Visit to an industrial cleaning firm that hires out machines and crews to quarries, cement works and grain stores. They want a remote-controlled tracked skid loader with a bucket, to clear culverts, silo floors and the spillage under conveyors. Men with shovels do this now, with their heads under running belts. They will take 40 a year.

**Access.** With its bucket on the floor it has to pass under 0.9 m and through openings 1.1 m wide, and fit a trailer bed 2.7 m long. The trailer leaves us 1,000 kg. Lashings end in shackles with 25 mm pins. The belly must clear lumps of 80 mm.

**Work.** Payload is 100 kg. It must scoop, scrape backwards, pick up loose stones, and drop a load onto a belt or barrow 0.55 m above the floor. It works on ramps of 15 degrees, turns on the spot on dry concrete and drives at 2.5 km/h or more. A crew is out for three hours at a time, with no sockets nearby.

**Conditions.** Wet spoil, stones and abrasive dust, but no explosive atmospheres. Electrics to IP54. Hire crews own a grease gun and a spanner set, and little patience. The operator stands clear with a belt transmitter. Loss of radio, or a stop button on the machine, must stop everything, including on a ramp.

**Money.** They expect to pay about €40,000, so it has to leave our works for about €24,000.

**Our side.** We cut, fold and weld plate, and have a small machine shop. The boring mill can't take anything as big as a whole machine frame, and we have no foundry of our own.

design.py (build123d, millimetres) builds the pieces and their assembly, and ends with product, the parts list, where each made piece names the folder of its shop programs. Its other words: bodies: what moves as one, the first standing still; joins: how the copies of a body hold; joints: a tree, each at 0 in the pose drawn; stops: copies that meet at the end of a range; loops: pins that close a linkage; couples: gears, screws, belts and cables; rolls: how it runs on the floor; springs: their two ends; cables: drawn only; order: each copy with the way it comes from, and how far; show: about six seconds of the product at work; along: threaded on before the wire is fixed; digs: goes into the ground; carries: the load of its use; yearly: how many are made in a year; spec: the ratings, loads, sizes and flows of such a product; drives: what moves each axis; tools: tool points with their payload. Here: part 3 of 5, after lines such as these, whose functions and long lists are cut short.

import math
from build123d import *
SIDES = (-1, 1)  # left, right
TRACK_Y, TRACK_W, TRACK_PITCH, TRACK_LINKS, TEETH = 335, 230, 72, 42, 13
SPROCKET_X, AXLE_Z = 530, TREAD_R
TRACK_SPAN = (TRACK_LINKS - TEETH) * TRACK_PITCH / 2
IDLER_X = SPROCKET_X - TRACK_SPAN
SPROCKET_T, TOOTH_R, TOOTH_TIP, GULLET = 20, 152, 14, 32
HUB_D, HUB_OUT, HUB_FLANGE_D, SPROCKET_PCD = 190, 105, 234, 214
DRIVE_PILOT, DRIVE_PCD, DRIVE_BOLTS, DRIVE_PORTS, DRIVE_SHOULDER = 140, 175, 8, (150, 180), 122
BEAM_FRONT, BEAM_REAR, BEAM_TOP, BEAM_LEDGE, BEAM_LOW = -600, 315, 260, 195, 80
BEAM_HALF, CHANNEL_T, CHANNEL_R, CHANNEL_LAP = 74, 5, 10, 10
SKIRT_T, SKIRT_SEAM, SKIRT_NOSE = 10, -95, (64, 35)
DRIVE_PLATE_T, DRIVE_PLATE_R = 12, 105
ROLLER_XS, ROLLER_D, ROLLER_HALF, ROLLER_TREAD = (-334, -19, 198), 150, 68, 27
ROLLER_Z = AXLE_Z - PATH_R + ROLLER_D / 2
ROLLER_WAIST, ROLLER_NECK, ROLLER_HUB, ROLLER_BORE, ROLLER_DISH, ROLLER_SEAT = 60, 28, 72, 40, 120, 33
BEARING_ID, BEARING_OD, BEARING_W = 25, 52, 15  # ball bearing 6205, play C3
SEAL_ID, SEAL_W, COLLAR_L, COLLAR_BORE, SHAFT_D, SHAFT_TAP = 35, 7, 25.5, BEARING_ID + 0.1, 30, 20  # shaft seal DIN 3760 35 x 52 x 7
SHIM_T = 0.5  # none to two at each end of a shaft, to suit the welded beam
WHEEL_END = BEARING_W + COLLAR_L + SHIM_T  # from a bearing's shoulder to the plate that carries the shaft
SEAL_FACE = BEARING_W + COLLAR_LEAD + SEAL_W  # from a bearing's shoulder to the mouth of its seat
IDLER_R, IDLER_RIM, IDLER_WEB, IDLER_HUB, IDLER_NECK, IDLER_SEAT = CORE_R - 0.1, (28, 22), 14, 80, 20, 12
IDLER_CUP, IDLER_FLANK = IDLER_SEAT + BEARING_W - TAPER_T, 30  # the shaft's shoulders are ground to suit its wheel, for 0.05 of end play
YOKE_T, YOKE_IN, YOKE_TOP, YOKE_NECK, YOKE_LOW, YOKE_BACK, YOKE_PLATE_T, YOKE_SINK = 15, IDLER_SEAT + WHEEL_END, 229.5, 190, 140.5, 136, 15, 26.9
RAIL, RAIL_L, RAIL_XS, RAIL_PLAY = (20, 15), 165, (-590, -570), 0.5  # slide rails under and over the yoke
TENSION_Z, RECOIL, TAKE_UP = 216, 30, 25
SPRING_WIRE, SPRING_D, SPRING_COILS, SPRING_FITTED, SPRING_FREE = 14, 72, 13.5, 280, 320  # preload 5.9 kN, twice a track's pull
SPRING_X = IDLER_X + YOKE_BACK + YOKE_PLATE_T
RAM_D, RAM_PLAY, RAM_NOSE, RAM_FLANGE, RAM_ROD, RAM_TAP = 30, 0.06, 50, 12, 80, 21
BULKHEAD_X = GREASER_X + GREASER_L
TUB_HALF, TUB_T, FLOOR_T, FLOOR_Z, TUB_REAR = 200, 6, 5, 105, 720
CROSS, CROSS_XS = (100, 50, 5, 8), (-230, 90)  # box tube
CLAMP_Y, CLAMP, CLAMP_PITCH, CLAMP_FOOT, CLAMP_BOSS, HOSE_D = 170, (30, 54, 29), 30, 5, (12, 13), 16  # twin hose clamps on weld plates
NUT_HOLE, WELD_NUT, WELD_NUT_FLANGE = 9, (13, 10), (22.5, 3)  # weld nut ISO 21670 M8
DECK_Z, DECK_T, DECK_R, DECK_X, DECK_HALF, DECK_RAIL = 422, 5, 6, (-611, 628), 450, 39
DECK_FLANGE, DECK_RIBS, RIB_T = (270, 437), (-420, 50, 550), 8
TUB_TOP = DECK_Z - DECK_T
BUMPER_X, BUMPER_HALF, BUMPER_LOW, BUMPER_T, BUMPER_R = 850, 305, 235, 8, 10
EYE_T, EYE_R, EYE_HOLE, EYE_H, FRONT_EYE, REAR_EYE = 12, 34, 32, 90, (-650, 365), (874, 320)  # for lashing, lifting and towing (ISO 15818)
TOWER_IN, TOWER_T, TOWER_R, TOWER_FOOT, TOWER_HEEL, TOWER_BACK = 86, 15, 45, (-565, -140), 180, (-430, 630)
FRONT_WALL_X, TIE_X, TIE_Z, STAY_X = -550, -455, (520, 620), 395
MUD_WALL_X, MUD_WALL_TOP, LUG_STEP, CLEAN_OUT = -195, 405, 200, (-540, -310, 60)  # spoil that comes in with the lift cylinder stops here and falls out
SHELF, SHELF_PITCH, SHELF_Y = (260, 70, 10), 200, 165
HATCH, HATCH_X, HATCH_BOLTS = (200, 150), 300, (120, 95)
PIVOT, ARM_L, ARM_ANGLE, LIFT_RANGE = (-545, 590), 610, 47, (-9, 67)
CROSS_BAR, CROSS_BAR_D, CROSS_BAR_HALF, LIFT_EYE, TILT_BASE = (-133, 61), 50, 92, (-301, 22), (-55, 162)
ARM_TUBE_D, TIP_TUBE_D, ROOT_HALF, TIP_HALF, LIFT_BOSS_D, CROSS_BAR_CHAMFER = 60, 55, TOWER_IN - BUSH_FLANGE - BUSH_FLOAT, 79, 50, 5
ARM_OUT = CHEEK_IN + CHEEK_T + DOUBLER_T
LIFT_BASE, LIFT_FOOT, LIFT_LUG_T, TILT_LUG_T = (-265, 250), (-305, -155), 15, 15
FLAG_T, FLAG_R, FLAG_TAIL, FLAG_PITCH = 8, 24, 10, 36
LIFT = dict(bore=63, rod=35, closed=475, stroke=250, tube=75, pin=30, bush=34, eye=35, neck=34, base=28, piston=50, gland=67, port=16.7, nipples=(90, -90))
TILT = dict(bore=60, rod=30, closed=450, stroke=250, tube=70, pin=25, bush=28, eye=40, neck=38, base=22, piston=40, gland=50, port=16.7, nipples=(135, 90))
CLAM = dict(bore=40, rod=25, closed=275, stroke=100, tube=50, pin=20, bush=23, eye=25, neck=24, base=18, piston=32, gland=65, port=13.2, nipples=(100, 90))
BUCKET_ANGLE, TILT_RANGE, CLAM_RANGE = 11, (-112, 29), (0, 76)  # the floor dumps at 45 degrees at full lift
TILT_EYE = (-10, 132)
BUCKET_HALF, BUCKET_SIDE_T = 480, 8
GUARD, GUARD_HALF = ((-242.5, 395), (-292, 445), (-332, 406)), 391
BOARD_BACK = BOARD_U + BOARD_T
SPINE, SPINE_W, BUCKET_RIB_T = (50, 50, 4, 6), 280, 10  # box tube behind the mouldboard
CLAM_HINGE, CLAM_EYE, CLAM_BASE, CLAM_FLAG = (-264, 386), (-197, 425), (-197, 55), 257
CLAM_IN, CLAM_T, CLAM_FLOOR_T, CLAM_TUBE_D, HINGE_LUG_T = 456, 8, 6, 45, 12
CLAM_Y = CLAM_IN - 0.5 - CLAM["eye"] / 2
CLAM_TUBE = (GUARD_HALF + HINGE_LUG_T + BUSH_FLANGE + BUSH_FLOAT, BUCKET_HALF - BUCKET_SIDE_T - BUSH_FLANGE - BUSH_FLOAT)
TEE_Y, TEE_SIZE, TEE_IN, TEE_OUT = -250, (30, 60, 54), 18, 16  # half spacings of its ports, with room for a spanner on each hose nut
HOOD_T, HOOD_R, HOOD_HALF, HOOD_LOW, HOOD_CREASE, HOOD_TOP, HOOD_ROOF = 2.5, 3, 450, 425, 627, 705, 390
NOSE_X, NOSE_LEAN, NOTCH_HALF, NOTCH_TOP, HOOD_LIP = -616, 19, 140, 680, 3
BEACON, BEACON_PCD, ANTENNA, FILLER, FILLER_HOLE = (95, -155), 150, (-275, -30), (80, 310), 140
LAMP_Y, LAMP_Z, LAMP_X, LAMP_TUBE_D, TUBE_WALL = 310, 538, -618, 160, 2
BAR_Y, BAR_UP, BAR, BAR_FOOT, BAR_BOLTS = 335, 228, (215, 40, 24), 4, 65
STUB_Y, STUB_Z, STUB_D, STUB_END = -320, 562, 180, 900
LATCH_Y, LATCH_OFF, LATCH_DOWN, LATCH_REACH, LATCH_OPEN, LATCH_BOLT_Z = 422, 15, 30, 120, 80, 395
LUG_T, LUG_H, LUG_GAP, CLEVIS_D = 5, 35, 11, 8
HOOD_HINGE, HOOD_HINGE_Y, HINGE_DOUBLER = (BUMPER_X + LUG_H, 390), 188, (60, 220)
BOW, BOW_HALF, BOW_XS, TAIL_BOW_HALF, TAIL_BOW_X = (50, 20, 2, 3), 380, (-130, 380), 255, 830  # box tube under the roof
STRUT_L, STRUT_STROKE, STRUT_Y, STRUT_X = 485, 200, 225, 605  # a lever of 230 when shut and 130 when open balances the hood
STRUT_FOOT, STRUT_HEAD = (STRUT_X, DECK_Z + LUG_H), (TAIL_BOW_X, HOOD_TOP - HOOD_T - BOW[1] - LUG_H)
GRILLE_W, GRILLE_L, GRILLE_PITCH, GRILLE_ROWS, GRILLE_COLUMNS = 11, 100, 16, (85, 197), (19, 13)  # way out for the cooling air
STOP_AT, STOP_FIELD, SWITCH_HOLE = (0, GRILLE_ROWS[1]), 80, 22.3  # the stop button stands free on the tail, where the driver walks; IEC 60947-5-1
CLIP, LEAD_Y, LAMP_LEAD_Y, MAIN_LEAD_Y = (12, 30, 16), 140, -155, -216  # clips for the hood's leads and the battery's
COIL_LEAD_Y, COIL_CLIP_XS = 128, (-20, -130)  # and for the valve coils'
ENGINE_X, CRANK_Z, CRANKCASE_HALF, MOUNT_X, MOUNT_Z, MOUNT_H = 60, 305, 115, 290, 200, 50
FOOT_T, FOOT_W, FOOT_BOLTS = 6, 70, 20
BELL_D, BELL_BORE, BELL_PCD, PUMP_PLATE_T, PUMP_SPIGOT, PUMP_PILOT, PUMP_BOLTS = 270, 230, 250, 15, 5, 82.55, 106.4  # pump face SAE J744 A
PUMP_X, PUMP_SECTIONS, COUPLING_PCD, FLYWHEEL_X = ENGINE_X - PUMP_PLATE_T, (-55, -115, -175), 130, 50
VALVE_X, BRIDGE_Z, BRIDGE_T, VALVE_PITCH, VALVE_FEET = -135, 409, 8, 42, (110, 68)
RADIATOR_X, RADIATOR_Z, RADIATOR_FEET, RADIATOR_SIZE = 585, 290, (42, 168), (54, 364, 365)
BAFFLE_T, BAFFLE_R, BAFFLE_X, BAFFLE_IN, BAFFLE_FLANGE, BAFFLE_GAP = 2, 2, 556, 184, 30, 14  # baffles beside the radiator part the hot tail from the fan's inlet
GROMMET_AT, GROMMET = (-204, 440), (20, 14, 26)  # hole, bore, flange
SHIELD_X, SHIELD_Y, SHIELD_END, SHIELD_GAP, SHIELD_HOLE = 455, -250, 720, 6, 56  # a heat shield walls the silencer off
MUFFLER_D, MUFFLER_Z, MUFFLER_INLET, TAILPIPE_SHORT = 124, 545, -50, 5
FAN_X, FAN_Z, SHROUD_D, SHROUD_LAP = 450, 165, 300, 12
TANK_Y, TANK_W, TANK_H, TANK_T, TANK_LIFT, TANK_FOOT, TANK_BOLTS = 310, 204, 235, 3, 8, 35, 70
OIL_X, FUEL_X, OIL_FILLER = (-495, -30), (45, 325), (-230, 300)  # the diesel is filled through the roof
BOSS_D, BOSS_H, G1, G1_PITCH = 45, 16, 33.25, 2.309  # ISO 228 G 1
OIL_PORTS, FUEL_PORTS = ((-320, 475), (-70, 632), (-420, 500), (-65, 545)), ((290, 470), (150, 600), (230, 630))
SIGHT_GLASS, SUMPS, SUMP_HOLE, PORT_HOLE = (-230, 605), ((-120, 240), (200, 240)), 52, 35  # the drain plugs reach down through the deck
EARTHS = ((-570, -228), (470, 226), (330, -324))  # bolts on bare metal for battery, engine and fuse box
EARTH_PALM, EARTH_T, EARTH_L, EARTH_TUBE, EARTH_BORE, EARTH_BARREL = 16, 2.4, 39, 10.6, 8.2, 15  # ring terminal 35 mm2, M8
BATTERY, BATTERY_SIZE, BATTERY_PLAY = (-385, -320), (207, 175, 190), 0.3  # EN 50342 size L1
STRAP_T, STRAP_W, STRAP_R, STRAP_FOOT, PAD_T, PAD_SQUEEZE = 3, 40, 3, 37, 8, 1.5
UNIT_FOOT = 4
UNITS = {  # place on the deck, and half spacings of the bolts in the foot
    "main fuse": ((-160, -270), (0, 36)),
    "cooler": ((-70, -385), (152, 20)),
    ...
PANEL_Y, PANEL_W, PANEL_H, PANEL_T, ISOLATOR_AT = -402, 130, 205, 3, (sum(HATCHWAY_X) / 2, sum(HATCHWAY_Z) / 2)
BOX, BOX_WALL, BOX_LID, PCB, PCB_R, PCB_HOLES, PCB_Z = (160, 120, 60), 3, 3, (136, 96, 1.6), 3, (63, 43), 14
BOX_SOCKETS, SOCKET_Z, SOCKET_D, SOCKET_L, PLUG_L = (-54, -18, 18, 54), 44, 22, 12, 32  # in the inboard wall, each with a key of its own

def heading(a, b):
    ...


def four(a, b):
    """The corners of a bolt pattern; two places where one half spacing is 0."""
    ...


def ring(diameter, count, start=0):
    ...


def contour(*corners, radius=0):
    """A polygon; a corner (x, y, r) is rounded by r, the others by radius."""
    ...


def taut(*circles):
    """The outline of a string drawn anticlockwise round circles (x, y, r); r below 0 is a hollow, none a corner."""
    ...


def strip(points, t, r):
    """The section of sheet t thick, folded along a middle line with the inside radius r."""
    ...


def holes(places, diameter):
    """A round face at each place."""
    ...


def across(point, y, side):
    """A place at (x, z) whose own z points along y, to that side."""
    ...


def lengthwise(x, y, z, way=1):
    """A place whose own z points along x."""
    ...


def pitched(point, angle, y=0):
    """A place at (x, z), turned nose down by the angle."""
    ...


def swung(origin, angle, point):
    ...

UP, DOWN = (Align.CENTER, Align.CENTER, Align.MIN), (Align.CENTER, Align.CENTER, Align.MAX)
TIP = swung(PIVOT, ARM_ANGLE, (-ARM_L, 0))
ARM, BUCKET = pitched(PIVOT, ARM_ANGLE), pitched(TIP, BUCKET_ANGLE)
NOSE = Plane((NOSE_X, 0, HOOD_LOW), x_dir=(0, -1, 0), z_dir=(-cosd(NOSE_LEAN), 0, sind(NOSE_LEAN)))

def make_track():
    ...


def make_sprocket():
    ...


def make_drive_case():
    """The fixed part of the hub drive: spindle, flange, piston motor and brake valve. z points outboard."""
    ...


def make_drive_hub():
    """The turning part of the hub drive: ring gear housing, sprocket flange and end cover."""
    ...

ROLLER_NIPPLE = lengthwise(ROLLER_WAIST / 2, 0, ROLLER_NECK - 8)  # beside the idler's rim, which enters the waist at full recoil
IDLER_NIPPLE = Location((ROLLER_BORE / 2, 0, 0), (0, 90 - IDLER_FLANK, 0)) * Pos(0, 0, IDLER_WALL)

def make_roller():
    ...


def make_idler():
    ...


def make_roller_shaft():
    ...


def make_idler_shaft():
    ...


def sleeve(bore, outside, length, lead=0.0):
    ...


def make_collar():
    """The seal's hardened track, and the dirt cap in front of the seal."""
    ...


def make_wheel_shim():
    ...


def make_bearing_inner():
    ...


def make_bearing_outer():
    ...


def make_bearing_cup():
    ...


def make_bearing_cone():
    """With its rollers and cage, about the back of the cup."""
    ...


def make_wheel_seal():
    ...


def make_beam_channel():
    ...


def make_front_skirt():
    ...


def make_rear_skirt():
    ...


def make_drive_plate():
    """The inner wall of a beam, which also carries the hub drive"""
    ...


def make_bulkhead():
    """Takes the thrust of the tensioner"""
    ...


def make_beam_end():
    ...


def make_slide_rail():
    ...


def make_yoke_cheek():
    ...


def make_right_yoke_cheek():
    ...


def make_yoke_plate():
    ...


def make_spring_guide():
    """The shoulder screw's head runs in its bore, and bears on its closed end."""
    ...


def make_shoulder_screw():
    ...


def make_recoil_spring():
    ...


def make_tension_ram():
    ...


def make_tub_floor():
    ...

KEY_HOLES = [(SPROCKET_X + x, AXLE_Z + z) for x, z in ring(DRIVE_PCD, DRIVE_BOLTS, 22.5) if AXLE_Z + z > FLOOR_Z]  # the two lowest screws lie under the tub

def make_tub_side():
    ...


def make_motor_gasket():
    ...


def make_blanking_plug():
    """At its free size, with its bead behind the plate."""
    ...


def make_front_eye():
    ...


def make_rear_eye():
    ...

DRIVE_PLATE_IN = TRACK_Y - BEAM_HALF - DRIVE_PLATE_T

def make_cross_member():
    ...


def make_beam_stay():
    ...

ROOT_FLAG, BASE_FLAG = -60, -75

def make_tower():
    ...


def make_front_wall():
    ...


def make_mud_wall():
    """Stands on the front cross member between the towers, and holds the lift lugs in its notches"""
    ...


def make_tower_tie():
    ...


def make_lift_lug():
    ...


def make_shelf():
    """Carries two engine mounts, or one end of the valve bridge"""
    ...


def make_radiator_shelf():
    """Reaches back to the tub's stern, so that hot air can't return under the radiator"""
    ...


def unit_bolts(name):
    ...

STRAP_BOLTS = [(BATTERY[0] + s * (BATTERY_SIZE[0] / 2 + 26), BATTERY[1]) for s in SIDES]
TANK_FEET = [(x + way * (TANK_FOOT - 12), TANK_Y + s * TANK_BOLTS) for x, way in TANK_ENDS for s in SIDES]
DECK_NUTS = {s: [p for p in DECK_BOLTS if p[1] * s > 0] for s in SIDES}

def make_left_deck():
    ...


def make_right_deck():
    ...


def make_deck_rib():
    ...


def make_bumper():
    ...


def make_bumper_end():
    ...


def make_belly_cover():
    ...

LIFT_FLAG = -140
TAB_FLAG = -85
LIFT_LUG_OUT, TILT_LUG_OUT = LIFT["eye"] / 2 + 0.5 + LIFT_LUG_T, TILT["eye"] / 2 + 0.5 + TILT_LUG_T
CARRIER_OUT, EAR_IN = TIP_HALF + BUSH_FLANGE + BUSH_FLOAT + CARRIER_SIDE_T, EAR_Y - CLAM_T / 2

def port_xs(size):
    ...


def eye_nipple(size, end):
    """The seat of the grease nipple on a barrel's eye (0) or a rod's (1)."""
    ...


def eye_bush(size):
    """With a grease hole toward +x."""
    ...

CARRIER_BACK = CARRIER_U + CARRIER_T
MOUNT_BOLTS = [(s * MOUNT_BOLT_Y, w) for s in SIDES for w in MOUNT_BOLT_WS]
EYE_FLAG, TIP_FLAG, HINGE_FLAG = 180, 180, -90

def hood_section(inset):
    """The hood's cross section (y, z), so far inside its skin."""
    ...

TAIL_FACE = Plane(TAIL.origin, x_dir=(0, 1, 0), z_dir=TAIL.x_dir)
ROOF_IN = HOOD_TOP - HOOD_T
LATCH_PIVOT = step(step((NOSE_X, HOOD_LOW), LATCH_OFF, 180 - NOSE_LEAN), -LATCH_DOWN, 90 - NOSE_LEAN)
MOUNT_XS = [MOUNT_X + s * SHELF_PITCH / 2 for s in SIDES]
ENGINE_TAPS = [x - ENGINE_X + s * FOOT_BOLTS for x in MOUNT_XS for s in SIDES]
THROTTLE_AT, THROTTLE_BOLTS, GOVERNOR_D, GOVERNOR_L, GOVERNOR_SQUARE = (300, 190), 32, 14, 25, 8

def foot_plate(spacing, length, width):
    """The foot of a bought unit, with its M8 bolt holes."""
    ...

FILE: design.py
VALVE_SECTIONS = [(k - 2.5) * VALVE_PITCH for k in range(5)]  # lift, tilt, clam, left track, right track


def make_valve_bank():
    with BuildPart() as valve:
        add(foot_plate(VALVE_FEET, 6 * VALVE_PITCH, 2 * VALVE_FEET[1] + 24))
        Box(6 * VALVE_PITCH - 4, 96, 92, align=UP)
        with Locations(*[(x, 0, 0) for x in (*VALVE_SECTIONS, 2.5 * VALVE_PITCH)]):
            Box(VALVE_PITCH - 2, 100, 95, align=UP)
        with Locations(*[across((x, 62), s * 50, s) for x in VALVE_SECTIONS for s in SIDES]):  # proportional solenoids
            Cylinder(18, 60, align=UP)
        with Locations(*[across((x, 26), s * 50, s) for x in VALVE_SECTIONS[:3] for s in SIDES]):  # relief and anti-cavitation valves in both ports of lift, tilt and clam
            Cylinder(11, 8, align=UP)
        with Locations(*[(x, s * 92, 78) for x in VALVE_SECTIONS for s in SIDES]):  # the solenoids' plugs
            Box(18, 16, 16, align=UP)
        with Locations(*[(x, s * 26, 95) for x in (*VALVE_SECTIONS, 2.5 * VALVE_PITCH) for s in SIDES]):  # service ports, and a tank port to each side
            Cylinder(11, 12, align=UP)
        with Locations(*[lengthwise(3 * VALVE_PITCH - 2, y, 70) for y in (-32, 0, 32)]):  # pressure ports
            Cylinder(12, 12, align=UP)
    return valve.part


def make_radiator():
    with BuildPart() as radiator:
        add(foot_plate(RADIATOR_FEET, 2 * RADIATOR_FEET[0] + 24, RADIATOR_SIZE[1]))
        Box(44, 360, 360, align=UP)
        with Locations((0, 0, 0), (0, 0, RADIATOR_SIZE[2] - 40)):  # header tanks
            Box(*RADIATOR_SIZE[:2], 40, align=UP)
        with BuildSketch(Plane.YZ.offset(22)):  # air ways of the core
            with Locations((0, 182)):
                with GridLocations(22, 0, 15, 1):
                    Rectangle(12, 270)
        extrude(amount=-44, mode=Mode.SUBTRACT)
        with BuildSketch(Plane.YZ.offset(-22)):  # fan shroud
            with Locations((0, CRANK_Z + FAN_Z - RADIATOR_Z)):
                Circle(SHROUD_D / 2)
                Circle(SHROUD_D / 2 - 2, mode=Mode.SUBTRACT)
        extrude(amount=ENGINE_X + FAN_X + 14 - SHROUD_LAP - RADIATOR_X + 22)
        with Locations((11, -110, RADIATOR_SIZE[2])):
            Cylinder(15.5, 12, align=UP)
        with Locations(lengthwise(-27, 45, 345, -1), lengthwise(-27, -70, 24, -1)):
            Cylinder(15, 14, align=UP)
    return radiator.part


def baffle(side, reach):
    """Stands on a deck, with a leg down into the tub and a flange along the radiator."""
    x, y, rim = BAFFLE_X + BAFFLE_T / 2, BAFFLE_IN + BAFFLE_T / 2, hood_section(HOOD_T + BAFFLE_GAP)[3:]
    with BuildPart() as part:
        with BuildSketch(Plane.XY.offset(RADIATOR_Z)):
            add(strip([(x + BAFFLE_FLANGE, side * y), (x, side * y), (x, side * reach)], BAFFLE_T, BAFFLE_R))
        extrude(amount=rim[0][1] - RADIATOR_Z)
        with BuildSketch(Plane.YZ.offset(BAFFLE_X)):
            spare = [(TUB_HALF, RADIATOR_Z), (HOOD_HALF, RADIATOR_Z), (HOOD_HALF, rim[0][1]), *rim[:2], (rim[2][0], DECK_Z), (TUB_HALF, DECK_Z)]
            add(contour(*((side * y, z) for y, z in spare)))
            if side * GROMMET_AT[0] > 0:
                add(holes([GROMMET_AT], GROMMET[0]))
        extrude(amount=BAFFLE_T, mode=Mode.SUBTRACT)
    return part.part


def make_left_baffle():
    return baffle(-1, -SHIELD_Y - BAFFLE_T)


def make_right_baffle():
    return baffle(1, HOOD_HALF)


def make_grommet():
    hole, bore, flange = (d / 2 for d in GROMMET)
    with BuildPart() as grommet:
        with BuildSketch(Plane.XZ):
            add(contour((bore, -2.5), (flange, -2.5, 1.5), (flange, 0), (hole, 0), (hole, BAFFLE_T), (flange, BAFFLE_T), (flange, BAFFLE_T + 2.5, 1.5), (bore, BAFFLE_T + 2.5)))
        revolve(axis=Axis.Z)
    return grommet.part


def make_heat_shield():
    x, y, (low, crease, roof) = SHIELD_X + BAFFLE_T / 2, SHIELD_Y + BAFFLE_T / 2, hood_section(HOOD_T + SHIELD_GAP)[:3]
    with BuildPart() as shield:
        with BuildSketch(Plane.XY.offset(DECK_Z)):
            add(strip([(x, low[0]), (x, y), (SHIELD_END, y)], BAFFLE_T, BAFFLE_R))
        extrude(amount=roof[1] - DECK_Z)
        with BuildSketch(Plane.YZ.offset(SHIELD_X)):
            add(contour(crease, roof, (crease[0], roof[1])))
        extrude(amount=BAFFLE_T, mode=Mode.SUBTRACT)
        with Locations(across((UNITS["muffler"][0][0] + MUFFLER_INLET, MUFFLER_Z), y, 1)):  # for the exhaust pipe
            Cylinder(SHIELD_HOLE / 2, BAFFLE_T, mode=Mode.SUBTRACT)
    return shield.part


COOLER_PORTS = ((-120, 195), (-120, 60))  # in, out


def make_cooler():
    with BuildPart() as cooler:
        add(foot_plate(UNITS["cooler"][1], 328, 64))
        Box(276, 50, 220, align=UP)
        with BuildSketch(Plane.XZ):
            with Locations((0, 112)):
                with GridLocations(0, 20, 1, 10):
                    Rectangle(210, 10)
        extrude(amount=25, both=True, mode=Mode.SUBTRACT)
        with Locations(across((0, 112), 25, 1)):  # fan in its shroud
            Cylinder(102, 45, align=UP)
            Cylinder(97, 45, align=UP, mode=Mode.SUBTRACT)
            Cylinder(36, 60, align=UP)
        with BuildSketch(Plane.XZ.offset(-45)):
            with Locations((0, 112)):
                with PolarLocations(0, 7):
                    add(taut((30, 0, 8), (82, 0, 17)))
        extrude(amount=-8)
        with Locations(*[across(port, 25, 1) for port in COOLER_PORTS]):
            Cylinder(13, 15, align=UP)
    return cooler.part


def make_filter():
    with BuildPart() as part:
        add(foot_plate(UNITS["filter"][1], 148, 50))
        with Locations((50, 0, 0)):
            Box(5, 40, 215, align=UP)
        with Locations((6, 0, 175)):
            Box(92, 60, 40, align=UP)
        with Locations((0, 0, 40)):
            Cylinder(44, 135, align=UP)
        with Locations(lengthwise(0, 0, 195, -1), across((0, 195), 0, 1)):  # in, out
            Cylinder(14, 48, align=UP)
    return part.part


def make_muffler():
    """Its tailpipe ends in the mouth of the hood's stub."""
    (x, y), z = UNITS["muffler"][0], MUFFLER_Z - DECK_Z
    with BuildPart() as muffler:
        add(foot_plate(UNITS["muffler"][1], 130, 186))
        with Locations(*four(30, 0)):
            Box(4, 90, z - 35, align=UP)
        with Locations(lengthwise(-80, 0, z)):
            Cylinder(MUFFLER_D / 2, 220, align=UP)
        with Locations(lengthwise(140, STUB_Y - y, STUB_Z - DECK_Z)):
            Cylinder(18, STUB_END - TAILPIPE_SHORT - x - 140, align=UP)
            Cylinder(16.5, STUB_END - x, align=UP, mode=Mode.SUBTRACT)
        with Locations(across((MUFFLER_INLET, z), 0, 1)):
            Cylinder(16, 76, align=UP)
    return muffler.part


FUEL_FILTER_PORTS = ((-14, 150), (14, 150))  # in, out


def make_fuel_filter():
    """Lift pump and filter head on a stand, with the water bowl and its drain screw below."""
    with BuildPart() as part:
        add(foot_plate(UNITS["fuel filter"][1], 50, 136))
        with Locations((0, 38, 0)):
            Box(40, 4, 165, align=UP)
        with Locations((0, 3, 135)):
            Box(56, 70, 30, align=UP)
        with BuildSketch(Plane.XZ):
            add(contour((0, 30), (6, 30), (6, 40), (27, 40, 12), (27, 75), (30, 75), (30, 165), (19, 165), (19, 215, 4), (0, 215)))
        revolve(axis=Axis.Z)
        with Locations(*[across(port, 0, -1) for port in FUEL_FILTER_PORTS]):
            Cylinder(4, 50, align=UP)
    return part.part


def make_air_cleaner():
    with BuildPart() as cleaner:
        add(foot_plate(UNITS["air cleaner"][1], 80, 156))
        with BuildSketch(Plane.XZ):
            add(contour((0, UNIT_FOOT), (52, UNIT_FOOT), (52, 150), (56, 150), (56, 195, 10), (18, 195), (18, 215), (40, 215), (40, 235, 12), (0, 235)))
        revolve(axis=Axis.Z)
        with Locations(across((0, 98), 0, -1)):
            Cylinder(16, 70, align=UP)
    return cleaner.part


TANK_Z = DECK_Z + TANK_LIFT


def tank_pan(ends, sump, *ports):
    """Floor and outer wall, about the tank's front end, with the holes under the bosses."""
    y, z = TANK_W / 2 - TANK_T / 2, TANK_T / 2
    with BuildPart() as pan:
        with BuildSketch(Plane.YZ):
            add(strip([(-TANK_W / 2, z), (y, z), (y, TANK_H - TANK_T)], TANK_T, TANK_T))
        extrude(amount=ends[1] - ends[0])
        with Locations((sump[0] - ends[0], sump[1] - TANK_Y, z), *[across((x - ends[0], high - TANK_Z), y, 1) for x, high in ports]):
            Cylinder(PORT_HOLE / 2, TANK_T, mode=Mode.SUBTRACT)
    return pan.part


def tank_lid(ends, ports, filler):
    """Top and inner wall, with the holes under the bosses."""
    y, z = TANK_T / 2 - TANK_W / 2, TANK_H - TANK_T / 2
    with BuildPart() as lid:
        with BuildSketch(Plane.YZ):
            add(strip([(y, TANK_T), (y, z), (TANK_W / 2, z)], TANK_T, TANK_T))
        extrude(amount=ends[1] - ends[0])
        with Locations((filler[0] - ends[0], filler[1] - TANK_Y, z), *[across((x - ends[0], high - TANK_Z), y, 1) for x, high in ports]):
            Cylinder(PORT_HOLE / 2, TANK_T, mode=Mode.SUBTRACT)
    return lid.part


def make_oil_tank_pan():
    return tank_pan(OIL_X, SUMPS[0], SIGHT_GLASS)


def make_fuel_tank_pan():
    return tank_pan(FUEL_X, SUMPS[1])


def make_oil_tank_lid():
    return tank_lid(OIL_X, OIL_PORTS, OIL_FILLER)


def make_fuel_tank_lid():
    return tank_lid(FUEL_X, FUEL_PORTS, FILLER)


def make_tank_end():
    with BuildPart() as end:
        with BuildSketch(Plane.XZ):
            add(strip([(TANK_T / 2, TANK_LIFT + TANK_H), (TANK_T / 2, TANK_T / 2), (TANK_FOOT, TANK_T / 2)], TANK_T, TANK_T))
        extrude(amount=TANK_W / 2, both=True)
        with Locations(*[(TANK_FOOT - 12, s * TANK_BOLTS) for s in SIDES]):
            Cylinder(4.5, 2 * TANK_T, mode=Mode.SUBTRACT)
    return end.part


def make_tank_boss():
    return sleeve(G1, BOSS_D, BOSS_H)


def tank_fitting(head, high, tail=0, reach=0):
    """A fitting with a G 1 thread below z = 0, a head, and a tail or plug above it."""
    with BuildPart() as fitting:
        Cylinder(G1 / 2, BOSS_H - 2, align=DOWN)
        with BuildSketch():
            RegularPolygon(head / 2, 6 if tail else 12, major_radius=False)
        extrude(amount=high)
        if tail:
            Cylinder(tail / 2, reach, align=UP)
    return fitting.part


def make_drain_plug():
    with BuildPart() as plug:
        Cylinder(G1 / 2, BOSS_H, align=DOWN)
        Cylinder(19.5, 5, align=UP)
        with BuildSketch(Plane.XY.offset(5)):
            RegularPolygon(8.5, 6, major_radius=False)
        extrude(amount=-11.5, mode=Mode.SUBTRACT)
    return plug.part


def make_battery():
    with BuildPart() as battery:
        Box(*BATTERY_SIZE, align=UP)
        fillet(battery.edges(), 5)
        with Locations(*[(s * 75, 55, BATTERY_SIZE[2]) for s in SIDES]):
            Cylinder(9, 16, align=UP)
    return battery.part


MAIN_FUSE = (90, 50, 26)


def make_main_fuse():
    with BuildPart() as fuse:
        add(foot_plate(UNITS["main fuse"][1], 40, 96))
        with BuildSketch():
            RectangleRounded(*MAIN_FUSE[:2], 5)
        extrude(amount=MAIN_FUSE[2])
    return fuse.part


def make_earth_lug():
    palm, t, tube, barrel, end = EARTH_PALM, EARTH_T, EARTH_TUBE, EARTH_BARREL, EARTH_L - EARTH_PALM / 2
    with BuildPart() as lug:
        with BuildSketch():
            Circle(palm / 2)
            with Locations((palm / 4, 0)):
                Rectangle(palm / 2 + 0.2, palm)
            Circle(4.2, mode=Mode.SUBTRACT)
        extrude(amount=t)
        with BuildSketch(Plane.YZ.offset(palm / 2)):  # the flat palm opens into the tube
            with Locations((0, t / 2)):
                RectangleRounded(palm, t, 0.2 * t)
        with BuildSketch(Plane.YZ.offset(end - barrel)):
            with Locations((0, tube / 2)):
                RectangleRounded(tube, tube, tube / 2 - 0.02)
        loft()
        with Locations(lengthwise(end, 0, tube / 2)):
            Cylinder(tube / 2, barrel, align=DOWN)
            Cylinder(EARTH_BORE / 2, barrel, align=DOWN, mode=Mode.SUBTRACT)
        with Locations((end - barrel + 1.3, 0, tube)):
            Cylinder(0.8, tube, mode=Mode.SUBTRACT)
    return lug.part


STRAP_H = STRAP_T + BATTERY_SIZE[2] + PAD_T - PAD_SQUEEZE


def make_battery_pad():
    with BuildPart() as pad:
        with BuildSketch():
            RectangleRounded(BATTERY_SIZE[0] - 17, STRAP_W, 3)
        extrude(amount=PAD_T)
    return pad.part


def make_battery_strap():
    x, top, z = BATTERY_SIZE[0] / 2 + BATTERY_PLAY + STRAP_T / 2, STRAP_H + STRAP_T / 2, STRAP_T / 2
    with BuildPart() as strap:
        with BuildSketch(Plane.XZ):
            add(strip([(-x - STRAP_FOOT, z), (-x, z), (-x, top), (x, top), (x, z), (x + STRAP_FOOT, z)], STRAP_T, STRAP_R))
        extrude(amount=STRAP_W / 2, both=True)
        with Locations(*[(bolt[0] - BATTERY[0], 0) for bolt in STRAP_BOLTS]):
            Cylinder(4.5, 2 * STRAP_T, mode=Mode.SUBTRACT)
    return strap.part


def make_battery_tray():
    y, z = BATTERY_SIZE[1] / 2 + BATTERY_PLAY + STRAP_T / 2, STRAP_T / 2
    with BuildPart() as tray:
        with BuildSketch(Plane.YZ):
            add(strip([(-y, 25), (-y, z), (y, z), (y, 25)], STRAP_T, STRAP_T))
        extrude(amount=BATTERY_SIZE[0] / 2, both=True)
    return tray.part


def make_switch_panel():
    (x, y), spacing = UNITS["panel"]
    wall = PANEL_Y - y + PANEL_T / 2
    with BuildPart() as panel:
        with BuildSketch(Plane.YZ):
            add(strip([(15, PANEL_T / 2), (wall, PANEL_T / 2), (wall, PANEL_H)], PANEL_T, PANEL_T))
        extrude(amount=PANEL_W / 2, both=True)
        with Locations(*four(*spacing)):
            Cylinder(4.5, 2 * PANEL_T, mode=Mode.SUBTRACT)
        with Locations(across((ISOLATOR_AT[0] - x, ISOLATOR_AT[1] - DECK_Z), wall, 1)):
            Cylinder(SWITCH_HOLE / 2, PANEL_T, mode=Mode.SUBTRACT)
    return panel.part


def panel_switch(deep):
    """Collar and threaded neck of a switch for a 22 mm hole."""
    with BuildPart() as switch:
        Cylinder(14.75, 11, align=UP)
        Cylinder(11, deep, align=DOWN)
    return switch.part


def make_contact_block():
    """The fixing ring and contacts behind the panel."""
    with BuildPart() as block:
        Cylinder(14.5, 12, align=UP)
        with Locations((0, 0, 12)):
            Box(30, 40, 32, align=UP)
        Cylinder(11, 12, align=UP, mode=Mode.SUBTRACT)
    return block.part


def make_stop_head():
    with BuildPart() as head:
        with BuildSketch(Plane.XZ):
            add(contour((0, 11), (9, 11), (9, 22), (20, 22, 2), (20, 39, 8), (0, 39)))
        revolve(axis=Axis.Z)
    return head.part


def make_isolator_key():
    with BuildPart() as key:
        with Locations((0, 0, 11)):
            Cylinder(6, 14, align=UP)
        with Locations((0, 0, 25)):
            Box(8, 36, 14, align=UP)
    return key.part


def cased_unit(name, size, plugs):
    """A sealed case on its foot, with sockets (x, z) on the inboard wall."""
    with BuildPart() as unit:
        add(foot_plate(UNITS[name][1], 2 * UNITS[name][1][0] + 24, size[1] - 20))
        with BuildSketch():
            RectangleRounded(*size[:2], 8)
        extrude(amount=size[2])
        with Locations(*[across(p, size[1] / 2, 1) for p in plugs]):
            Cylinder(8, 10, align=UP)
    return unit.part


RECEIVER_PLUGS, FUSE_PLUGS = ((-30, 120), (0, 120), (30, 120)), ((-36, 50), (-12, 50), (12, 50), (36, 50))


def make_receiver():
    return cased_unit("receiver", (106, 56, 150), RECEIVER_PLUGS)


def make_fuse_box():
    return cased_unit("fuse box", (106, 60, 100), FUSE_PLUGS)


LID_SCREWS = four(BOX[0] / 2 - 6, BOX[1] / 2 - 6)
SOCKETS = [across((x, SOCKET_Z), BOX[1] / 2, 1) for x in BOX_SOCKETS]


def make_controller_box():
    with BuildPart() as box:
        add(foot_plate(UNITS["controller"][1], 208, 60))
        with BuildSketch():
            RectangleRounded(*BOX[:2], 6)
        extrude(amount=BOX[2])
        with BuildSketch(Plane.XY.offset(UNIT_FOOT)):
            RectangleRounded(BOX[0] - 2 * BOX_WALL, BOX[1] - 2 * BOX_WALL, 3)
            add(holes(LID_SCREWS, 11), mode=Mode.SUBTRACT)
        extrude(amount=BOX[2], mode=Mode.SUBTRACT)
        with Locations(*[(x, y, PCB_Z) for x, y in four(*PCB_HOLES)]):
            Cylinder(3, PCB_Z - 1, align=DOWN)
            Cylinder(1.5, 8, align=DOWN, mode=Mode.SUBTRACT)
        with Locations(*[(x, y, BOX[2]) for x, y in LID_SCREWS]):
            Cylinder(1.5, 10, align=DOWN, mode=Mode.SUBTRACT)
        with Locations(*SOCKETS):
            Cylinder(SOCKET_D / 2, SOCKET_L, align=UP)
            Cylinder(SOCKET_D / 2 + 3, BOX_WALL + 5, align=DOWN)
        with Locations(lengthwise(BOX[0] / 2, 0, SOCKET_Z)):  # pressure vent
            Cylinder(8, 4, align=UP)
    return box.part


def make_controller_plug():
    with BuildPart() as plug:
        with BuildSketch(Plane.XZ):
            r = SOCKET_D / 2
            add(contour((0, SOCKET_L), (r, SOCKET_L), (r, 2), (r + 2.5, 2), (r + 2.5, SOCKET_L + 6), (r - 1, SOCKET_L + 6), (r - 1, PLUG_L, 2), (0, PLUG_L)))
        revolve(axis=Axis.Z)
    return plug.part


def make_controller_lid():
    with BuildPart() as lid:
        with BuildSketch():
            RectangleRounded(*BOX[:2], 6)
            add(holes(LID_SCREWS, 3.4), mode=Mode.SUBTRACT)
        extrude(amount=BOX_LID)
    return lid.part


def make_driver_board():
    with BuildPart() as board:
        with BuildSketch():
            RectangleRounded(*PCB[:2], PCB_R)
            add(holes(four(*PCB_HOLES), 3.2), mode=Mode.SUBTRACT)
        extrude(amount=PCB[2])
    return board.part


# ---------------------------------------------------------------- Standard fasteners

HEXAGONS = {6: (10, 4), 8: (13, 5.3), 10: (16, 6.4), 12: (18, 7.5), 16: (24, 10)}  # ISO 4017: across flats, head


def bolt(d, length):
    flats, head = HEXAGONS[d]
    with BuildPart() as part:
        with BuildSketch():
            RegularPolygon(flats / 2, 6, major_radius=False)
        extrude(amount=head)
        Cylinder(d / 2, length, align=DOWN)
    return part.part


def cap_screw(d, length, head, key):
    with BuildPart() as part:
        Cylinder(head / 2, d, align=UP)
        Cylinder(d / 2, length, align=DOWN)
        with BuildSketch(Plane.XY.offset(d)):
            RegularPolygon(key / 2, 6, major_radius=False)
        extrude(amount=-0.55 * d, mode=Mode.SUBTRACT)
    return part.part


def countersunk_screw(d, length, key):
    with BuildPart() as part:
        Cylinder(d / 2, length, align=DOWN)
        Cone(d / 2, 1.12 * d, 0.62 * d, align=DOWN)
        with BuildSketch():
            RegularPolygon(key / 2, 6, major_radius=False)
        extrude(amount=-0.36 * d, mode=Mode.SUBTRACT)
    return part.part


def nut(d, flats, high):
    with BuildPart() as part:
        with BuildSketch():
            RegularPolygon(flats / 2, 6, major_radius=False)
            Circle(d / 2, mode=Mode.SUBTRACT)
        extrude(amount=high)
    return part.part


def make_weld_nut():
    with BuildPart() as part:
        add(nut(8, *WELD_NUT))
        add(sleeve(8, *WELD_NUT_FLANGE))
    return part.part


def make_grease_nipple():
    with BuildPart() as nipple:
        with BuildSketch(Plane.XZ):
            add(contour((0, -5.5), (4, -5.5), (4, 3), (2.4, 4), (2.4, 6), (3.25, 7.5), (2, 10), (0, 10)))
        revolve(axis=Axis.Z)
        with BuildSketch():
            RegularPolygon(4.5, 6, major_radius=False)
        extrude(amount=3)
    return nipple.part


# ---------------------------------------------------------------- Places

ROLLERS, IDLERS = [((x, ROLLER_Z), s * TRACK_Y, ROLLER_SEAT) for s in SIDES for x in ROLLER_XS], [((IDLER_X, AXLE_Z), s * TRACK_Y, IDLER_SEAT) for s in SIDES]
WHEELS = ROLLERS + IDLERS
WHEEL_AT = [across(axle, y, 1 if y > 0 else -1) * Rot(0, 0, 180) for axle, y, _ in WHEELS]
WHEEL_NIPPLES = [place * (ROLLER_NIPPLE if wheel in ROLLERS else IDLER_NIPPLE) for place, wheel in zip(WHEEL_AT, WHEELS)]
SPROCKET = (SPROCKET_X, AXLE_Z)
RAILS = ((BEAM_HALF, YOKE_LOW - RAIL_PLAY - RAIL[1] / 2), (BEAM_HALF - CHANNEL_T, YOKE_TOP + RAIL_PLAY + RAIL[1] / 2))  # the ground lifts the yoke against the upper ones
TURNED = {-1: Rot(0, 0, 180), 1: Rot(0, 0, 0)}  # for pieces drawn for the right side


def wheel_ends(beyond, wheels=WHEELS):
    """Both ends of each wheel, so far out from the bearing's shoulder."""
    return [across(axle, y + hand * (seat + beyond), hand) for axle, y, seat in wheels for hand in SIDES]


def cylinder_places(size, base, eye, y=0):
    """Barrel and rod between two pins, with the ports outward."""
    barrel = pitched(base, heading(base, eye), y) * Rot(180, 0, 0)
    return barrel, barrel * Pos(math.dist(base, eye) - size["closed"], 0, 0)


def port_place(size, barrel, k, turn=180):
    return barrel * Location((port_xs(size)[k], 0, size["tube"] / 2 + 10), turn)


def flagged(frame, point, y, side, angle):
    """A pin whose flag lies on the face at y, with its tail at the angle."""
    return frame * across(point, y, side) * Rot(0, 0, -side * angle)

def in_arm(point):
    return swung(PIVOT, ARM_ANGLE, point)


def in_bucket(point):
    return swung(TIP, BUCKET_ANGLE, point)


def xyz(point, y=0):
    return [point[0], y, point[1]]


LIFT_AT = cylinder_places(LIFT, LIFT_BASE, in_arm(LIFT_EYE))
TILT_AT = cylinder_places(TILT, in_arm(TILT_BASE), in_bucket(TILT_EYE))
CLAM_AT = [cylinder_places(CLAM, in_bucket(CLAM_BASE), in_bucket(CLAM_EYE), s * CLAM_Y) for s in SIDES]
PINS = {  # copy: place, body, length
    "Root pin-1": (flagged(Pos(), PIVOT, -TOWER_IN - TOWER_T, -1, ROOT_FLAG), "frame", 2 * (TOWER_IN + TOWER_T)),
    "Lift base pin-1": (flagged(Pos(), LIFT_BASE, -LIFT_LUG_OUT, -1, BASE_FLAG), "frame", 2 * LIFT_LUG_OUT),
    "Lift rod pin-1": (flagged(ARM, LIFT_EYE, -ARM_OUT, -1, LIFT_FLAG), "arm", 2 * ARM_OUT),
    "Tip pin-1": (flagged(BUCKET, (0, 0), -CARRIER_OUT, -1, TIP_FLAG), "bucket", 2 * CARRIER_OUT),
    "Tilt pin-1": (flagged(ARM, TILT_BASE, -TILT_LUG_OUT, -1, TAB_FLAG), "arm", 2 * TILT_LUG_OUT),
    "Tilt pin-2": (flagged(BUCKET, TILT_EYE, -TILT_LUG_OUT, -1, EYE_FLAG), "bucket", 2 * TILT_LUG_OUT),
    **{f"Clam hinge pin-{k}": (flagged(BUCKET, CLAM_HINGE, s * BUCKET_HALF, s, HINGE_FLAG), "bucket", BUCKET_HALF - GUARD_HALF) for k, s in zip((1, 2), SIDES)},
    **{f"Clam cylinder pin-{k}": (flagged(BUCKET, CLAM_BASE, s * EAR_IN, -s, -90), "bucket", CLAM_IN + CLAM_T - EAR_IN) for k, s in zip((1, 2), SIDES)},
    **{f"Clam cylinder pin-{k}": (flagged(BUCKET, CLAM_EYE, s * EAR_IN, -s, CLAM_FLAG), "clam", CLAM_IN + CLAM_T - EAR_IN) for k, s in zip((3, 4), SIDES)},
}
ENGINE, PUMP, VALVE = Pos(ENGINE_X, 0, CRANK_Z), Pos(PUMP_X, 0, CRANK_Z), Pos(VALVE_X, 0, BRIDGE_Z + BRIDGE_T)
THROTTLE, RADIATOR = ENGINE * across(THROTTLE_AT, 75, 1), Pos(RADIATOR_X, 0, RADIATOR_Z)
ON_DECK = {name: Pos(*place, DECK_Z) for name, (place, _) in UNITS.items()}
TANK_PORTS = [*(across(p, TANK_Y - TANK_W / 2, -1) for p in (*OIL_PORTS, *FUEL_PORTS)), *(Pos(*p, TANK_Z + TANK_H) for p in (OIL_FILLER, FILLER)),
              across(SIGHT_GLASS, TANK_Y + TANK_W / 2, 1), *(Location((*p, TANK_Z), (180, 0, 0)) for p in SUMPS)]
SUCTION, RETURN, OIL_SENSOR, DRAIN, FUEL_TAP, FUEL_SENSOR, LEAK_OFF, OIL_CAP, FUEL_CAP, GLASS, *DRAIN_PLUGS = [place * Pos(0, 0, BOSS_H) for place in TANK_PORTS]
STOP_BUTTON, ISOLATOR_PLACE = TAIL_FACE.location * Pos(*STOP_AT), across(ISOLATOR_AT, PANEL_Y, -1)
LATCHES = [pitched(LATCH_PIVOT, -NOSE_LEAN, s * LATCH_Y) for s in SIDES]
LAMPS = [lengthwise(LAMP_X, s * LAMP_Y, LAMP_Z) for s in SIDES]
BARS = [NOSE.location * Pos(-s * BAR_Y, BAR_UP, 0) for s in SIDES]
STRUTS = [pitched(STRUT_HEAD, heading(STRUT_HEAD, STRUT_FOOT), s * STRUT_Y) for s in SIDES]
STRUT_SHUT, HEAD_R, FOOT_R = math.dist(STRUT_HEAD, STRUT_FOOT), math.dist(HOOD_HINGE, STRUT_HEAD), math.dist(HOOD_HINGE, STRUT_FOOT)
HOOD_OPEN = math.degrees(math.acos((HEAD_R**2 + FOOT_R**2 - STRUT_L**2) / (2 * HEAD_R * FOOT_R)) - math.acos((HEAD_R**2 + FOOT_R**2 - STRUT_SHUT**2) / (2 * HEAD_R * FOOT_R)))
CLEVISES = [(HOOD_HINGE, s * HOOD_HINGE_Y, s, -90) for s in SIDES] + [(STRUT_FOOT, s * STRUT_Y, -s, 0) for s in SIDES] + [(STRUT_HEAD, s * STRUT_Y, s, 180) for s in SIDES]
CLEVIS_PINS = [across(point, y + s * (LUG_GAP / 2 + LUG_T), s) for point, y, s, _ in CLEVISES]
TEE = BUCKET * Pos(BOARD_BACK + SPINE[0], TEE_Y, SPINE_W)
CLAM_TUBES = [BUCKET * across(CLAM_HINGE, s * sum(CLAM_TUBE) / 2, 1) * Rot(0, 0, -120) for s in SIDES]
ROOT_TUBE, TIP_TUBE = ARM * across((0, 0), 0, 1) * Rot(0, 0, -75), ARM * across((-ARM_L, 0), 0, 1) * Rot(0, 0, 60)
CYLINDERS = {"lift": (LIFT, LIFT_AT), "tilt": (TILT, TILT_AT), "left clam": (CLAM, CLAM_AT[0]), "right clam": (CLAM, CLAM_AT[1])}
NIPPLES = {  # what is greased, and the nipple's seat
    "root": ROOT_TUBE * lengthwise(ARM_TUBE_D / 2, 0, 0),
    "tip": TIP_TUBE * lengthwise(TIP_TUBE_D / 2, 0, 0),
    **{f"clam tube {k}": tube * lengthwise(CLAM_TUBE_D / 2, 0, 0) for k, tube in enumerate(CLAM_TUBES, 1)},
    **{f"wheel {k}": seat for k, seat in enumerate(WHEEL_NIPPLES, 1)},
    **{f"{name} {part}": places[end] * eye_nipple(size, end) for name, (size, places) in CYLINDERS.items() for end, part in enumerate(("barrel", "rod"))},
}
HOLDERS = [port_place(LIFT, LIFT_AT[0], 0, 0), port_place(TILT, TILT_AT[0], 1)]  # the load pushes the lift cylinder in, and pulls the tilt cylinder out
ELBOWS = [port_place(LIFT, LIFT_AT[0], 1), port_place(TILT, TILT_AT[0], 0, 150)]
CLAM_ELBOWS = [port_place(CLAM, barrel, k, 90 * s) for (barrel, _), s in zip(CLAM_AT, SIDES) for k in (0, 1)]
CLAMPS = [Pos(x, s * CLAMP_Y, FLOOR_Z + CROSS[1] + CLAMP_FOOT) for x in CROSS_XS for s in SIDES]
FLIP = Rot(180, 0, 0)
WELD_NUTS = [*(Pos(HATCH_X + x, y, FLOOR_Z) for x, y in four(*HATCH_BOLTS)), *(Pos(*p, TUB_TOP) * FLIP for s in SIDES for p in DECK_NUTS[s])]
POSTS = [Pos(BATTERY[0] + s * 75, BATTERY[1] + 55, DECK_Z + STRAP_T + BATTERY_SIZE[2]) for s in SIDES]
EARTH_AT = [Location((*p, DECK_Z), turn) for p, turn in zip(EARTHS, (10, -90, 0))]
IN_TAIL = TAIL_FACE.offset(-HOOD_T).location
CLIPS = [Location((BUMPER_X - 20, -LEAD_Y, DECK_Z), 90), IN_TAIL * Location((LEAD_Y, sum(GRILLE_ROWS) / 2, 0), 90) * FLIP,
         *(Pos(x, y, ROOF_IN - BOW[1]) * FLIP for x, y in ((BOW_XS[1], LEAD_Y), (BOW_XS[0], LEAD_Y), (BOW_XS[0], LAMP_LEAD_Y))), *(Pos(x, MAIN_LEAD_Y, DECK_Z) for x in (-35, 135)),
         *(Pos(x, s * COIL_LEAD_Y, BRIDGE_Z + BRIDGE_T) for s in SIDES for x in COIL_CLIP_XS)]
SCREWS = {  # name: standard, diameter, length, places
    "Wheel bolt": ("ISO4017", 12, 25, [across(axle, y + hand * (seat + WHEEL_END + (SKIRT_T if hand * y > 0 else DRIVE_PLATE_T)), hand) for axle, y, seat in ROLLERS for hand in SIDES]),
    "Idler screw": ("ISO10642", 12, 30, wheel_ends(WHEEL_END + YOKE_T, IDLERS)),
    "Drive bolt": ("ISO4762", 10, 25, [across(SPROCKET, s * DRIVE_PLATE_IN, -s) * Pos(*p) for s in SIDES for p in ring(DRIVE_PCD, DRIVE_BOLTS, 22.5)]),
    "Sprocket screw": ("ISO4762", 10, 35, [across(SPROCKET, s * (TRACK_Y + SPROCKET_T / 2), s) * Pos(*p) for s in SIDES for p in ring(SPROCKET_PCD, DRIVE_BOLTS, 22.5)]),
    "Flag bolt": ("ISO4017", 8, 16, [place * Pos(FLAG_PITCH, 0, FLAG_T) for place, _, _ in PINS.values()]),
    "Bucket bolt": ("ISO4017", 16, 35, [BUCKET * lengthwise(CARRIER_BACK, y, w) for y, w in MOUNT_BOLTS]),
    "Belly bolt": ("ISO4017", 8, 20, [Pos(HATCH_X + x, y, FLOOR_Z - 2 * FLOOR_T) * FLIP for x, y in four(*HATCH_BOLTS)]),
    "Coupling bolt": ("ISO4017", 8, 16, [lengthwise(ENGINE_X + FLYWHEEL_X - 6, y, CRANK_Z + z, -1) for y, z in ring(COUPLING_PCD, 3)]),
    "Bell bolt": ("ISO4017", 8, 30, [lengthwise(PUMP_X, y, CRANK_Z + z, -1) for y, z in ring(BELL_PCD, 6)]),
    "Pump bolt": ("ISO4017", 10, 25, [lengthwise(PUMP_X - 10, s * PUMP_BOLTS / 2, CRANK_Z, -1) for s in SIDES]),
    "Foot bolt": ("ISO4017", 10, 20, [ENGINE * across((x, 0), s * (CRANKCASE_HALF + FOOT_T), s) for s in SIDES for x in ENGINE_TAPS]),
    "Mount bolt": ("ISO4017", 10, 20, [Pos(x, s * SHELF_Y, MOUNT_Z + MOUNT_H + FOOT_T) for s in SIDES for x in MOUNT_XS]),
    "Bridge bolt": ("ISO4017", 10, 20, [VALVE * Pos(*p) for p in four(SHELF_PITCH / 2, SHELF_Y)]),
    "Throttle bolt": ("ISO4017", 8, 16, [THROTTLE * Pos(*p, UNIT_FOOT) for p in four(0, THROTTLE_BOLTS)]),
    "Clamp bolt": ("ISO4017", 8, 30, [clamp * Pos(0, 0, CLAMP[2]) for clamp in CLAMPS]),
    "Valve bolt": ("ISO4017", 8, 12, [VALVE * Pos(*p, UNIT_FOOT) for p in four(*VALVE_FEET)]),
    "Radiator bolt": ("ISO4017", 8, 12, [RADIATOR * Pos(*p, UNIT_FOOT) for p in four(*RADIATOR_FEET)]),
    "Earth bolt": ("ISO4017", 8, 20, [place * Pos(0, 0, EARTH_T) for place in EARTH_AT]),
    "Strap bolt": ("ISO4017", 8, 20, [Pos(*p, DECK_Z + STRAP_T) for p in STRAP_BOLTS]),
    "Tank bolt": ("ISO4017", 8, 20, [Pos(*p, DECK_Z + TANK_T) for p in TANK_FEET]),
    **{f"{name.capitalize()} bolt": ("ISO4017", 8, 20, [Pos(*p, DECK_Z + (PANEL_T if name == "panel" else UNIT_FOOT)) for p in unit_bolts(name)]) for name in UNITS},
    "Latch bolt": ("ISO4017", 8, 12, [lengthwise(DECK_X[0] - DECK_R, s * LATCH_Y, LATCH_BOLT_Z) for s in SIDES]),
    "Beacon bolt": ("ISO4017", 6, 12, [Pos(BEACON[0] + x, BEACON[1] + y, ROOF_IN) * FLIP for x, y in ring(BEACON_PCD, 3)]),
    "Bar bolt": ("ISO4017", 6, 12, [bar * Pos(*p, -HOOD_T) * FLIP for bar in BARS for p in four(BAR_BOLTS, 0)]),
    "Board screw": ("ISO4762", 3, 8, [ON_DECK["controller"] * Pos(*p, PCB_Z + PCB[2]) for p in four(*PCB_HOLES)]),
    "Lid screw": ("ISO4762", 3, 8, [ON_DECK["controller"] * Pos(*p, BOX[2] + BOX_LID) for p in LID_SCREWS]),
}
SCREW_KINDS = {"ISO4017": "Bolt", "ISO4762": "Cap screw", "ISO10642": "Countersunk screw"}


def screw_name(use):
    standard, d, length, _ = SCREWS[use]
    return f"{SCREW_KINDS[standard]} M{d}x{length}, thread lock"


SCREW_PLACES, SCREW_COPIES = {}, {}
for use, (_, _, _, places) in SCREWS.items():
    known = SCREW_PLACES.setdefault(screw_name(use), [])
    SCREW_COPIES[use] = [f"{screw_name(use)}-{len(known) + k + 1}" for k in range(len(places))]
    known += places


def each(part, places):
    return [place * part for place in places]


def pair(part, place):
    """One copy on each side; place gives its location from the side's sign."""
    return each(part, [place(s) for s in SIDES])


def pins(part, name):
    return each(part, [place for copy, (place, _, _) in PINS.items() if copy.startswith(name)])


def eye_bushes(size, *cylinders):
    return each(eye_bush(size), [places[end] * eye_nipple(size, end) * Location((0, 0, -size["pin"]), (90, 0, 90)) for places in cylinders for end in (0, 1)])


if __name__ == "__main__":
    assembly = Compound(children=[
        make_tub_floor(),  # Tub floor-1
        *pair(make_tub_side(), lambda s: Pos(0, s * (TUB_HALF + TUB_T / 2), 0)),  # Tub side
        *each(make_cross_member(), [Pos(x, 0, FLOOR_Z + CROSS[1] / 2) for x in CROSS_XS]),  # Cross member
        *pair(make_tower(), lambda s: Pos(0, s * (TOWER_IN + TOWER_T / 2), 0)),  # Tower
        Pos(TIE_X, 0, sum(TIE_Z) / 2) * make_tower_tie(),  # Tower tie-1
        Pos(MUD_WALL_X, 0, 0) * make_mud_wall(),  # Mud wall-1
        *pair(make_front_wall(), lambda s: Pos(FRONT_WALL_X, s * (TUB_HALF + TOWER_IN + TOWER_T) / 2, (FLOOR_Z + TUB_TOP) / 2)),  # Front wall
        *pair(make_lift_lug(), lambda s: Pos(0, s * (LIFT_LUG_OUT - LIFT_LUG_T / 2), 0)),  # Lift lug
        *each(make_shelf(), [Pos(x, s * SHELF_Y, z) for x, z in ((MOUNT_X, MOUNT_Z), (VALVE_X, BRIDGE_Z)) for s in SIDES]),  # Shelf
        RADIATOR * make_radiator_shelf(),  # Radiator shelf-1
        make_left_deck(),  # Left deck-1
        make_right_deck(),  # Right deck-1
        *each(make_deck_rib(), [Pos(x, s * (TUB_HALF + TUB_T), TUB_TOP) * TURNED[s] for s in SIDES for x in DECK_RIBS]),  # Deck rib
        *each(make_weld_nut(), WELD_NUTS),  # Weld nut
        make_bumper(),  # Bumper-1
        *pair(make_bumper_end(), lambda s: Pos(0, s * (BUMPER_HALF - DECK_T), 0)),  # Bumper end
        *pair(make_front_eye(), lambda s: Pos(FRONT_EYE[0], s * (TUB_HALF - EYE_T / 2), FRONT_EYE[1])),  # Front eye
        *pair(make_rear_eye(), lambda s: Pos(REAR_EYE[0], s * (TUB_HALF + TUB_T - EYE_T / 2), REAR_EYE[1]) * TURNED[-1]),  # Rear eye
        Pos(HATCH_X, 0, FLOOR_Z - FLOOR_T) * make_belly_cover(),  # Belly cover-1
        *pair(make_beam_channel(), lambda s: Pos(0, s * TRACK_Y, 0)),  # Beam channel
        *pair(make_front_skirt(), lambda s: Pos(0, s * (TRACK_Y + BEAM_HALF + SKIRT_T / 2), 0)),  # Front skirt
        *pair(make_rear_skirt(), lambda s: Pos(0, s * (TRACK_Y + BEAM_HALF + SKIRT_T / 2), 0)),  # Rear skirt
        *pair(make_drive_plate(), lambda s: Pos(0, s * (DRIVE_PLATE_IN + DRIVE_PLATE_T / 2), 0)),  # Drive plate
        *pair(make_bulkhead(), lambda s: Pos(BULKHEAD_X, s * TRACK_Y, 0)),  # Bulkhead
        *pair(make_beam_end(), lambda s: Pos(BEAM_REAR + RIB_T / 2, s * TRACK_Y, 0) * TURNED[s]),  # Beam end
        *pair(make_beam_stay(), lambda s: Pos(STAY_X, s * (TUB_HALF + TUB_T + DRIVE_PLATE_IN) / 2, AXLE_Z)),  # Beam stay
        *each(make_slide_rail(), [Pos(x + RAIL_L / 2, s * TRACK_Y + hand * (half - RAIL[0] / 2), z) for x, (half, z) in zip(RAIL_XS, RAILS) for s in SIDES for hand in SIDES]),  # Slide rail
        *pair(make_track(), lambda s: Pos(SPROCKET_X - TRACK_SPAN / 2, s * TRACK_Y, AXLE_Z)),  # Track
        *pair(make_drive_case(), lambda s: across(SPROCKET, s * TRACK_Y, s)),  # Track motor case
        *pair(make_drive_hub(), lambda s: across(SPROCKET, s * TRACK_Y, s)),  # Track motor hub
        *pair(make_motor_gasket(), lambda s: across(SPROCKET, s * (TUB_HALF + TUB_T), s)),  # Motor gasket
        *each(make_blanking_plug(), [across(p, s * TUB_HALF, -s) for s in SIDES for p in KEY_HOLES]),  # Blanking plug
        *pair(make_sprocket(), lambda s: Pos(SPROCKET_X, s * TRACK_Y, AXLE_Z)),  # Sprocket
        *each(make_roller(), WHEEL_AT[:-2]),  # Roller
        *each(make_roller_shaft(), WHEEL_AT[:-2]),  # Roller shaft
        *each(make_idler(), WHEEL_AT[-2:]),  # Idler
        *each(make_idler_shaft(), WHEEL_AT[-2:]),  # Idler shaft
        *each(make_bearing_inner(), wheel_ends(0, ROLLERS)),  # Bearing inner ring
        *each(make_bearing_outer(), wheel_ends(0, ROLLERS)),  # Bearing outer ring
        *each(make_bearing_cone(), wheel_ends(IDLER_CUP - IDLER_SEAT, IDLERS)),  # Idler bearing cone
        *each(make_bearing_cup(), wheel_ends(IDLER_CUP - IDLER_SEAT, IDLERS)),  # Idler bearing cup
        *each(make_collar(), wheel_ends(BEARING_W)),  # Collar
        *each(make_wheel_shim(), wheel_ends(WHEEL_END - SHIM_T)),  # Wheel shim
        *each(make_wheel_seal(), wheel_ends(SEAL_FACE - SEAL_W)),  # Wheel seal
        *pair(make_yoke_cheek(), lambda s: Pos(IDLER_X, s * TRACK_Y - YOKE_IN - YOKE_T / 2, AXLE_Z)),  # Yoke cheek
        *pair(make_right_yoke_cheek(), lambda s: Pos(IDLER_X, s * TRACK_Y + YOKE_IN + YOKE_T / 2, AXLE_Z)),  # Right yoke cheek
        *pair(make_yoke_plate(), lambda s: Pos(IDLER_X + YOKE_BACK, s * TRACK_Y, TENSION_Z)),  # Yoke plate
        *pair(make_spring_guide(), lambda s: lengthwise(SPRING_X, s * TRACK_Y, TENSION_Z)),  # Spring guide
        *pair(make_recoil_spring(), lambda s: lengthwise(SPRING_X, s * TRACK_Y, TENSION_Z)),  # Recoil spring
        *pair(make_tension_ram(), lambda s: lengthwise(SPRING_X + SPRING_FITTED, s * TRACK_Y, TENSION_Z)),  # Tension ram
        *pair(make_shoulder_screw(), lambda s: lengthwise(SPRING_X + SPRING_FITTED - RAM_NOSE, s * TRACK_Y, TENSION_Z, -1)),  # Shoulder screw, thread lock
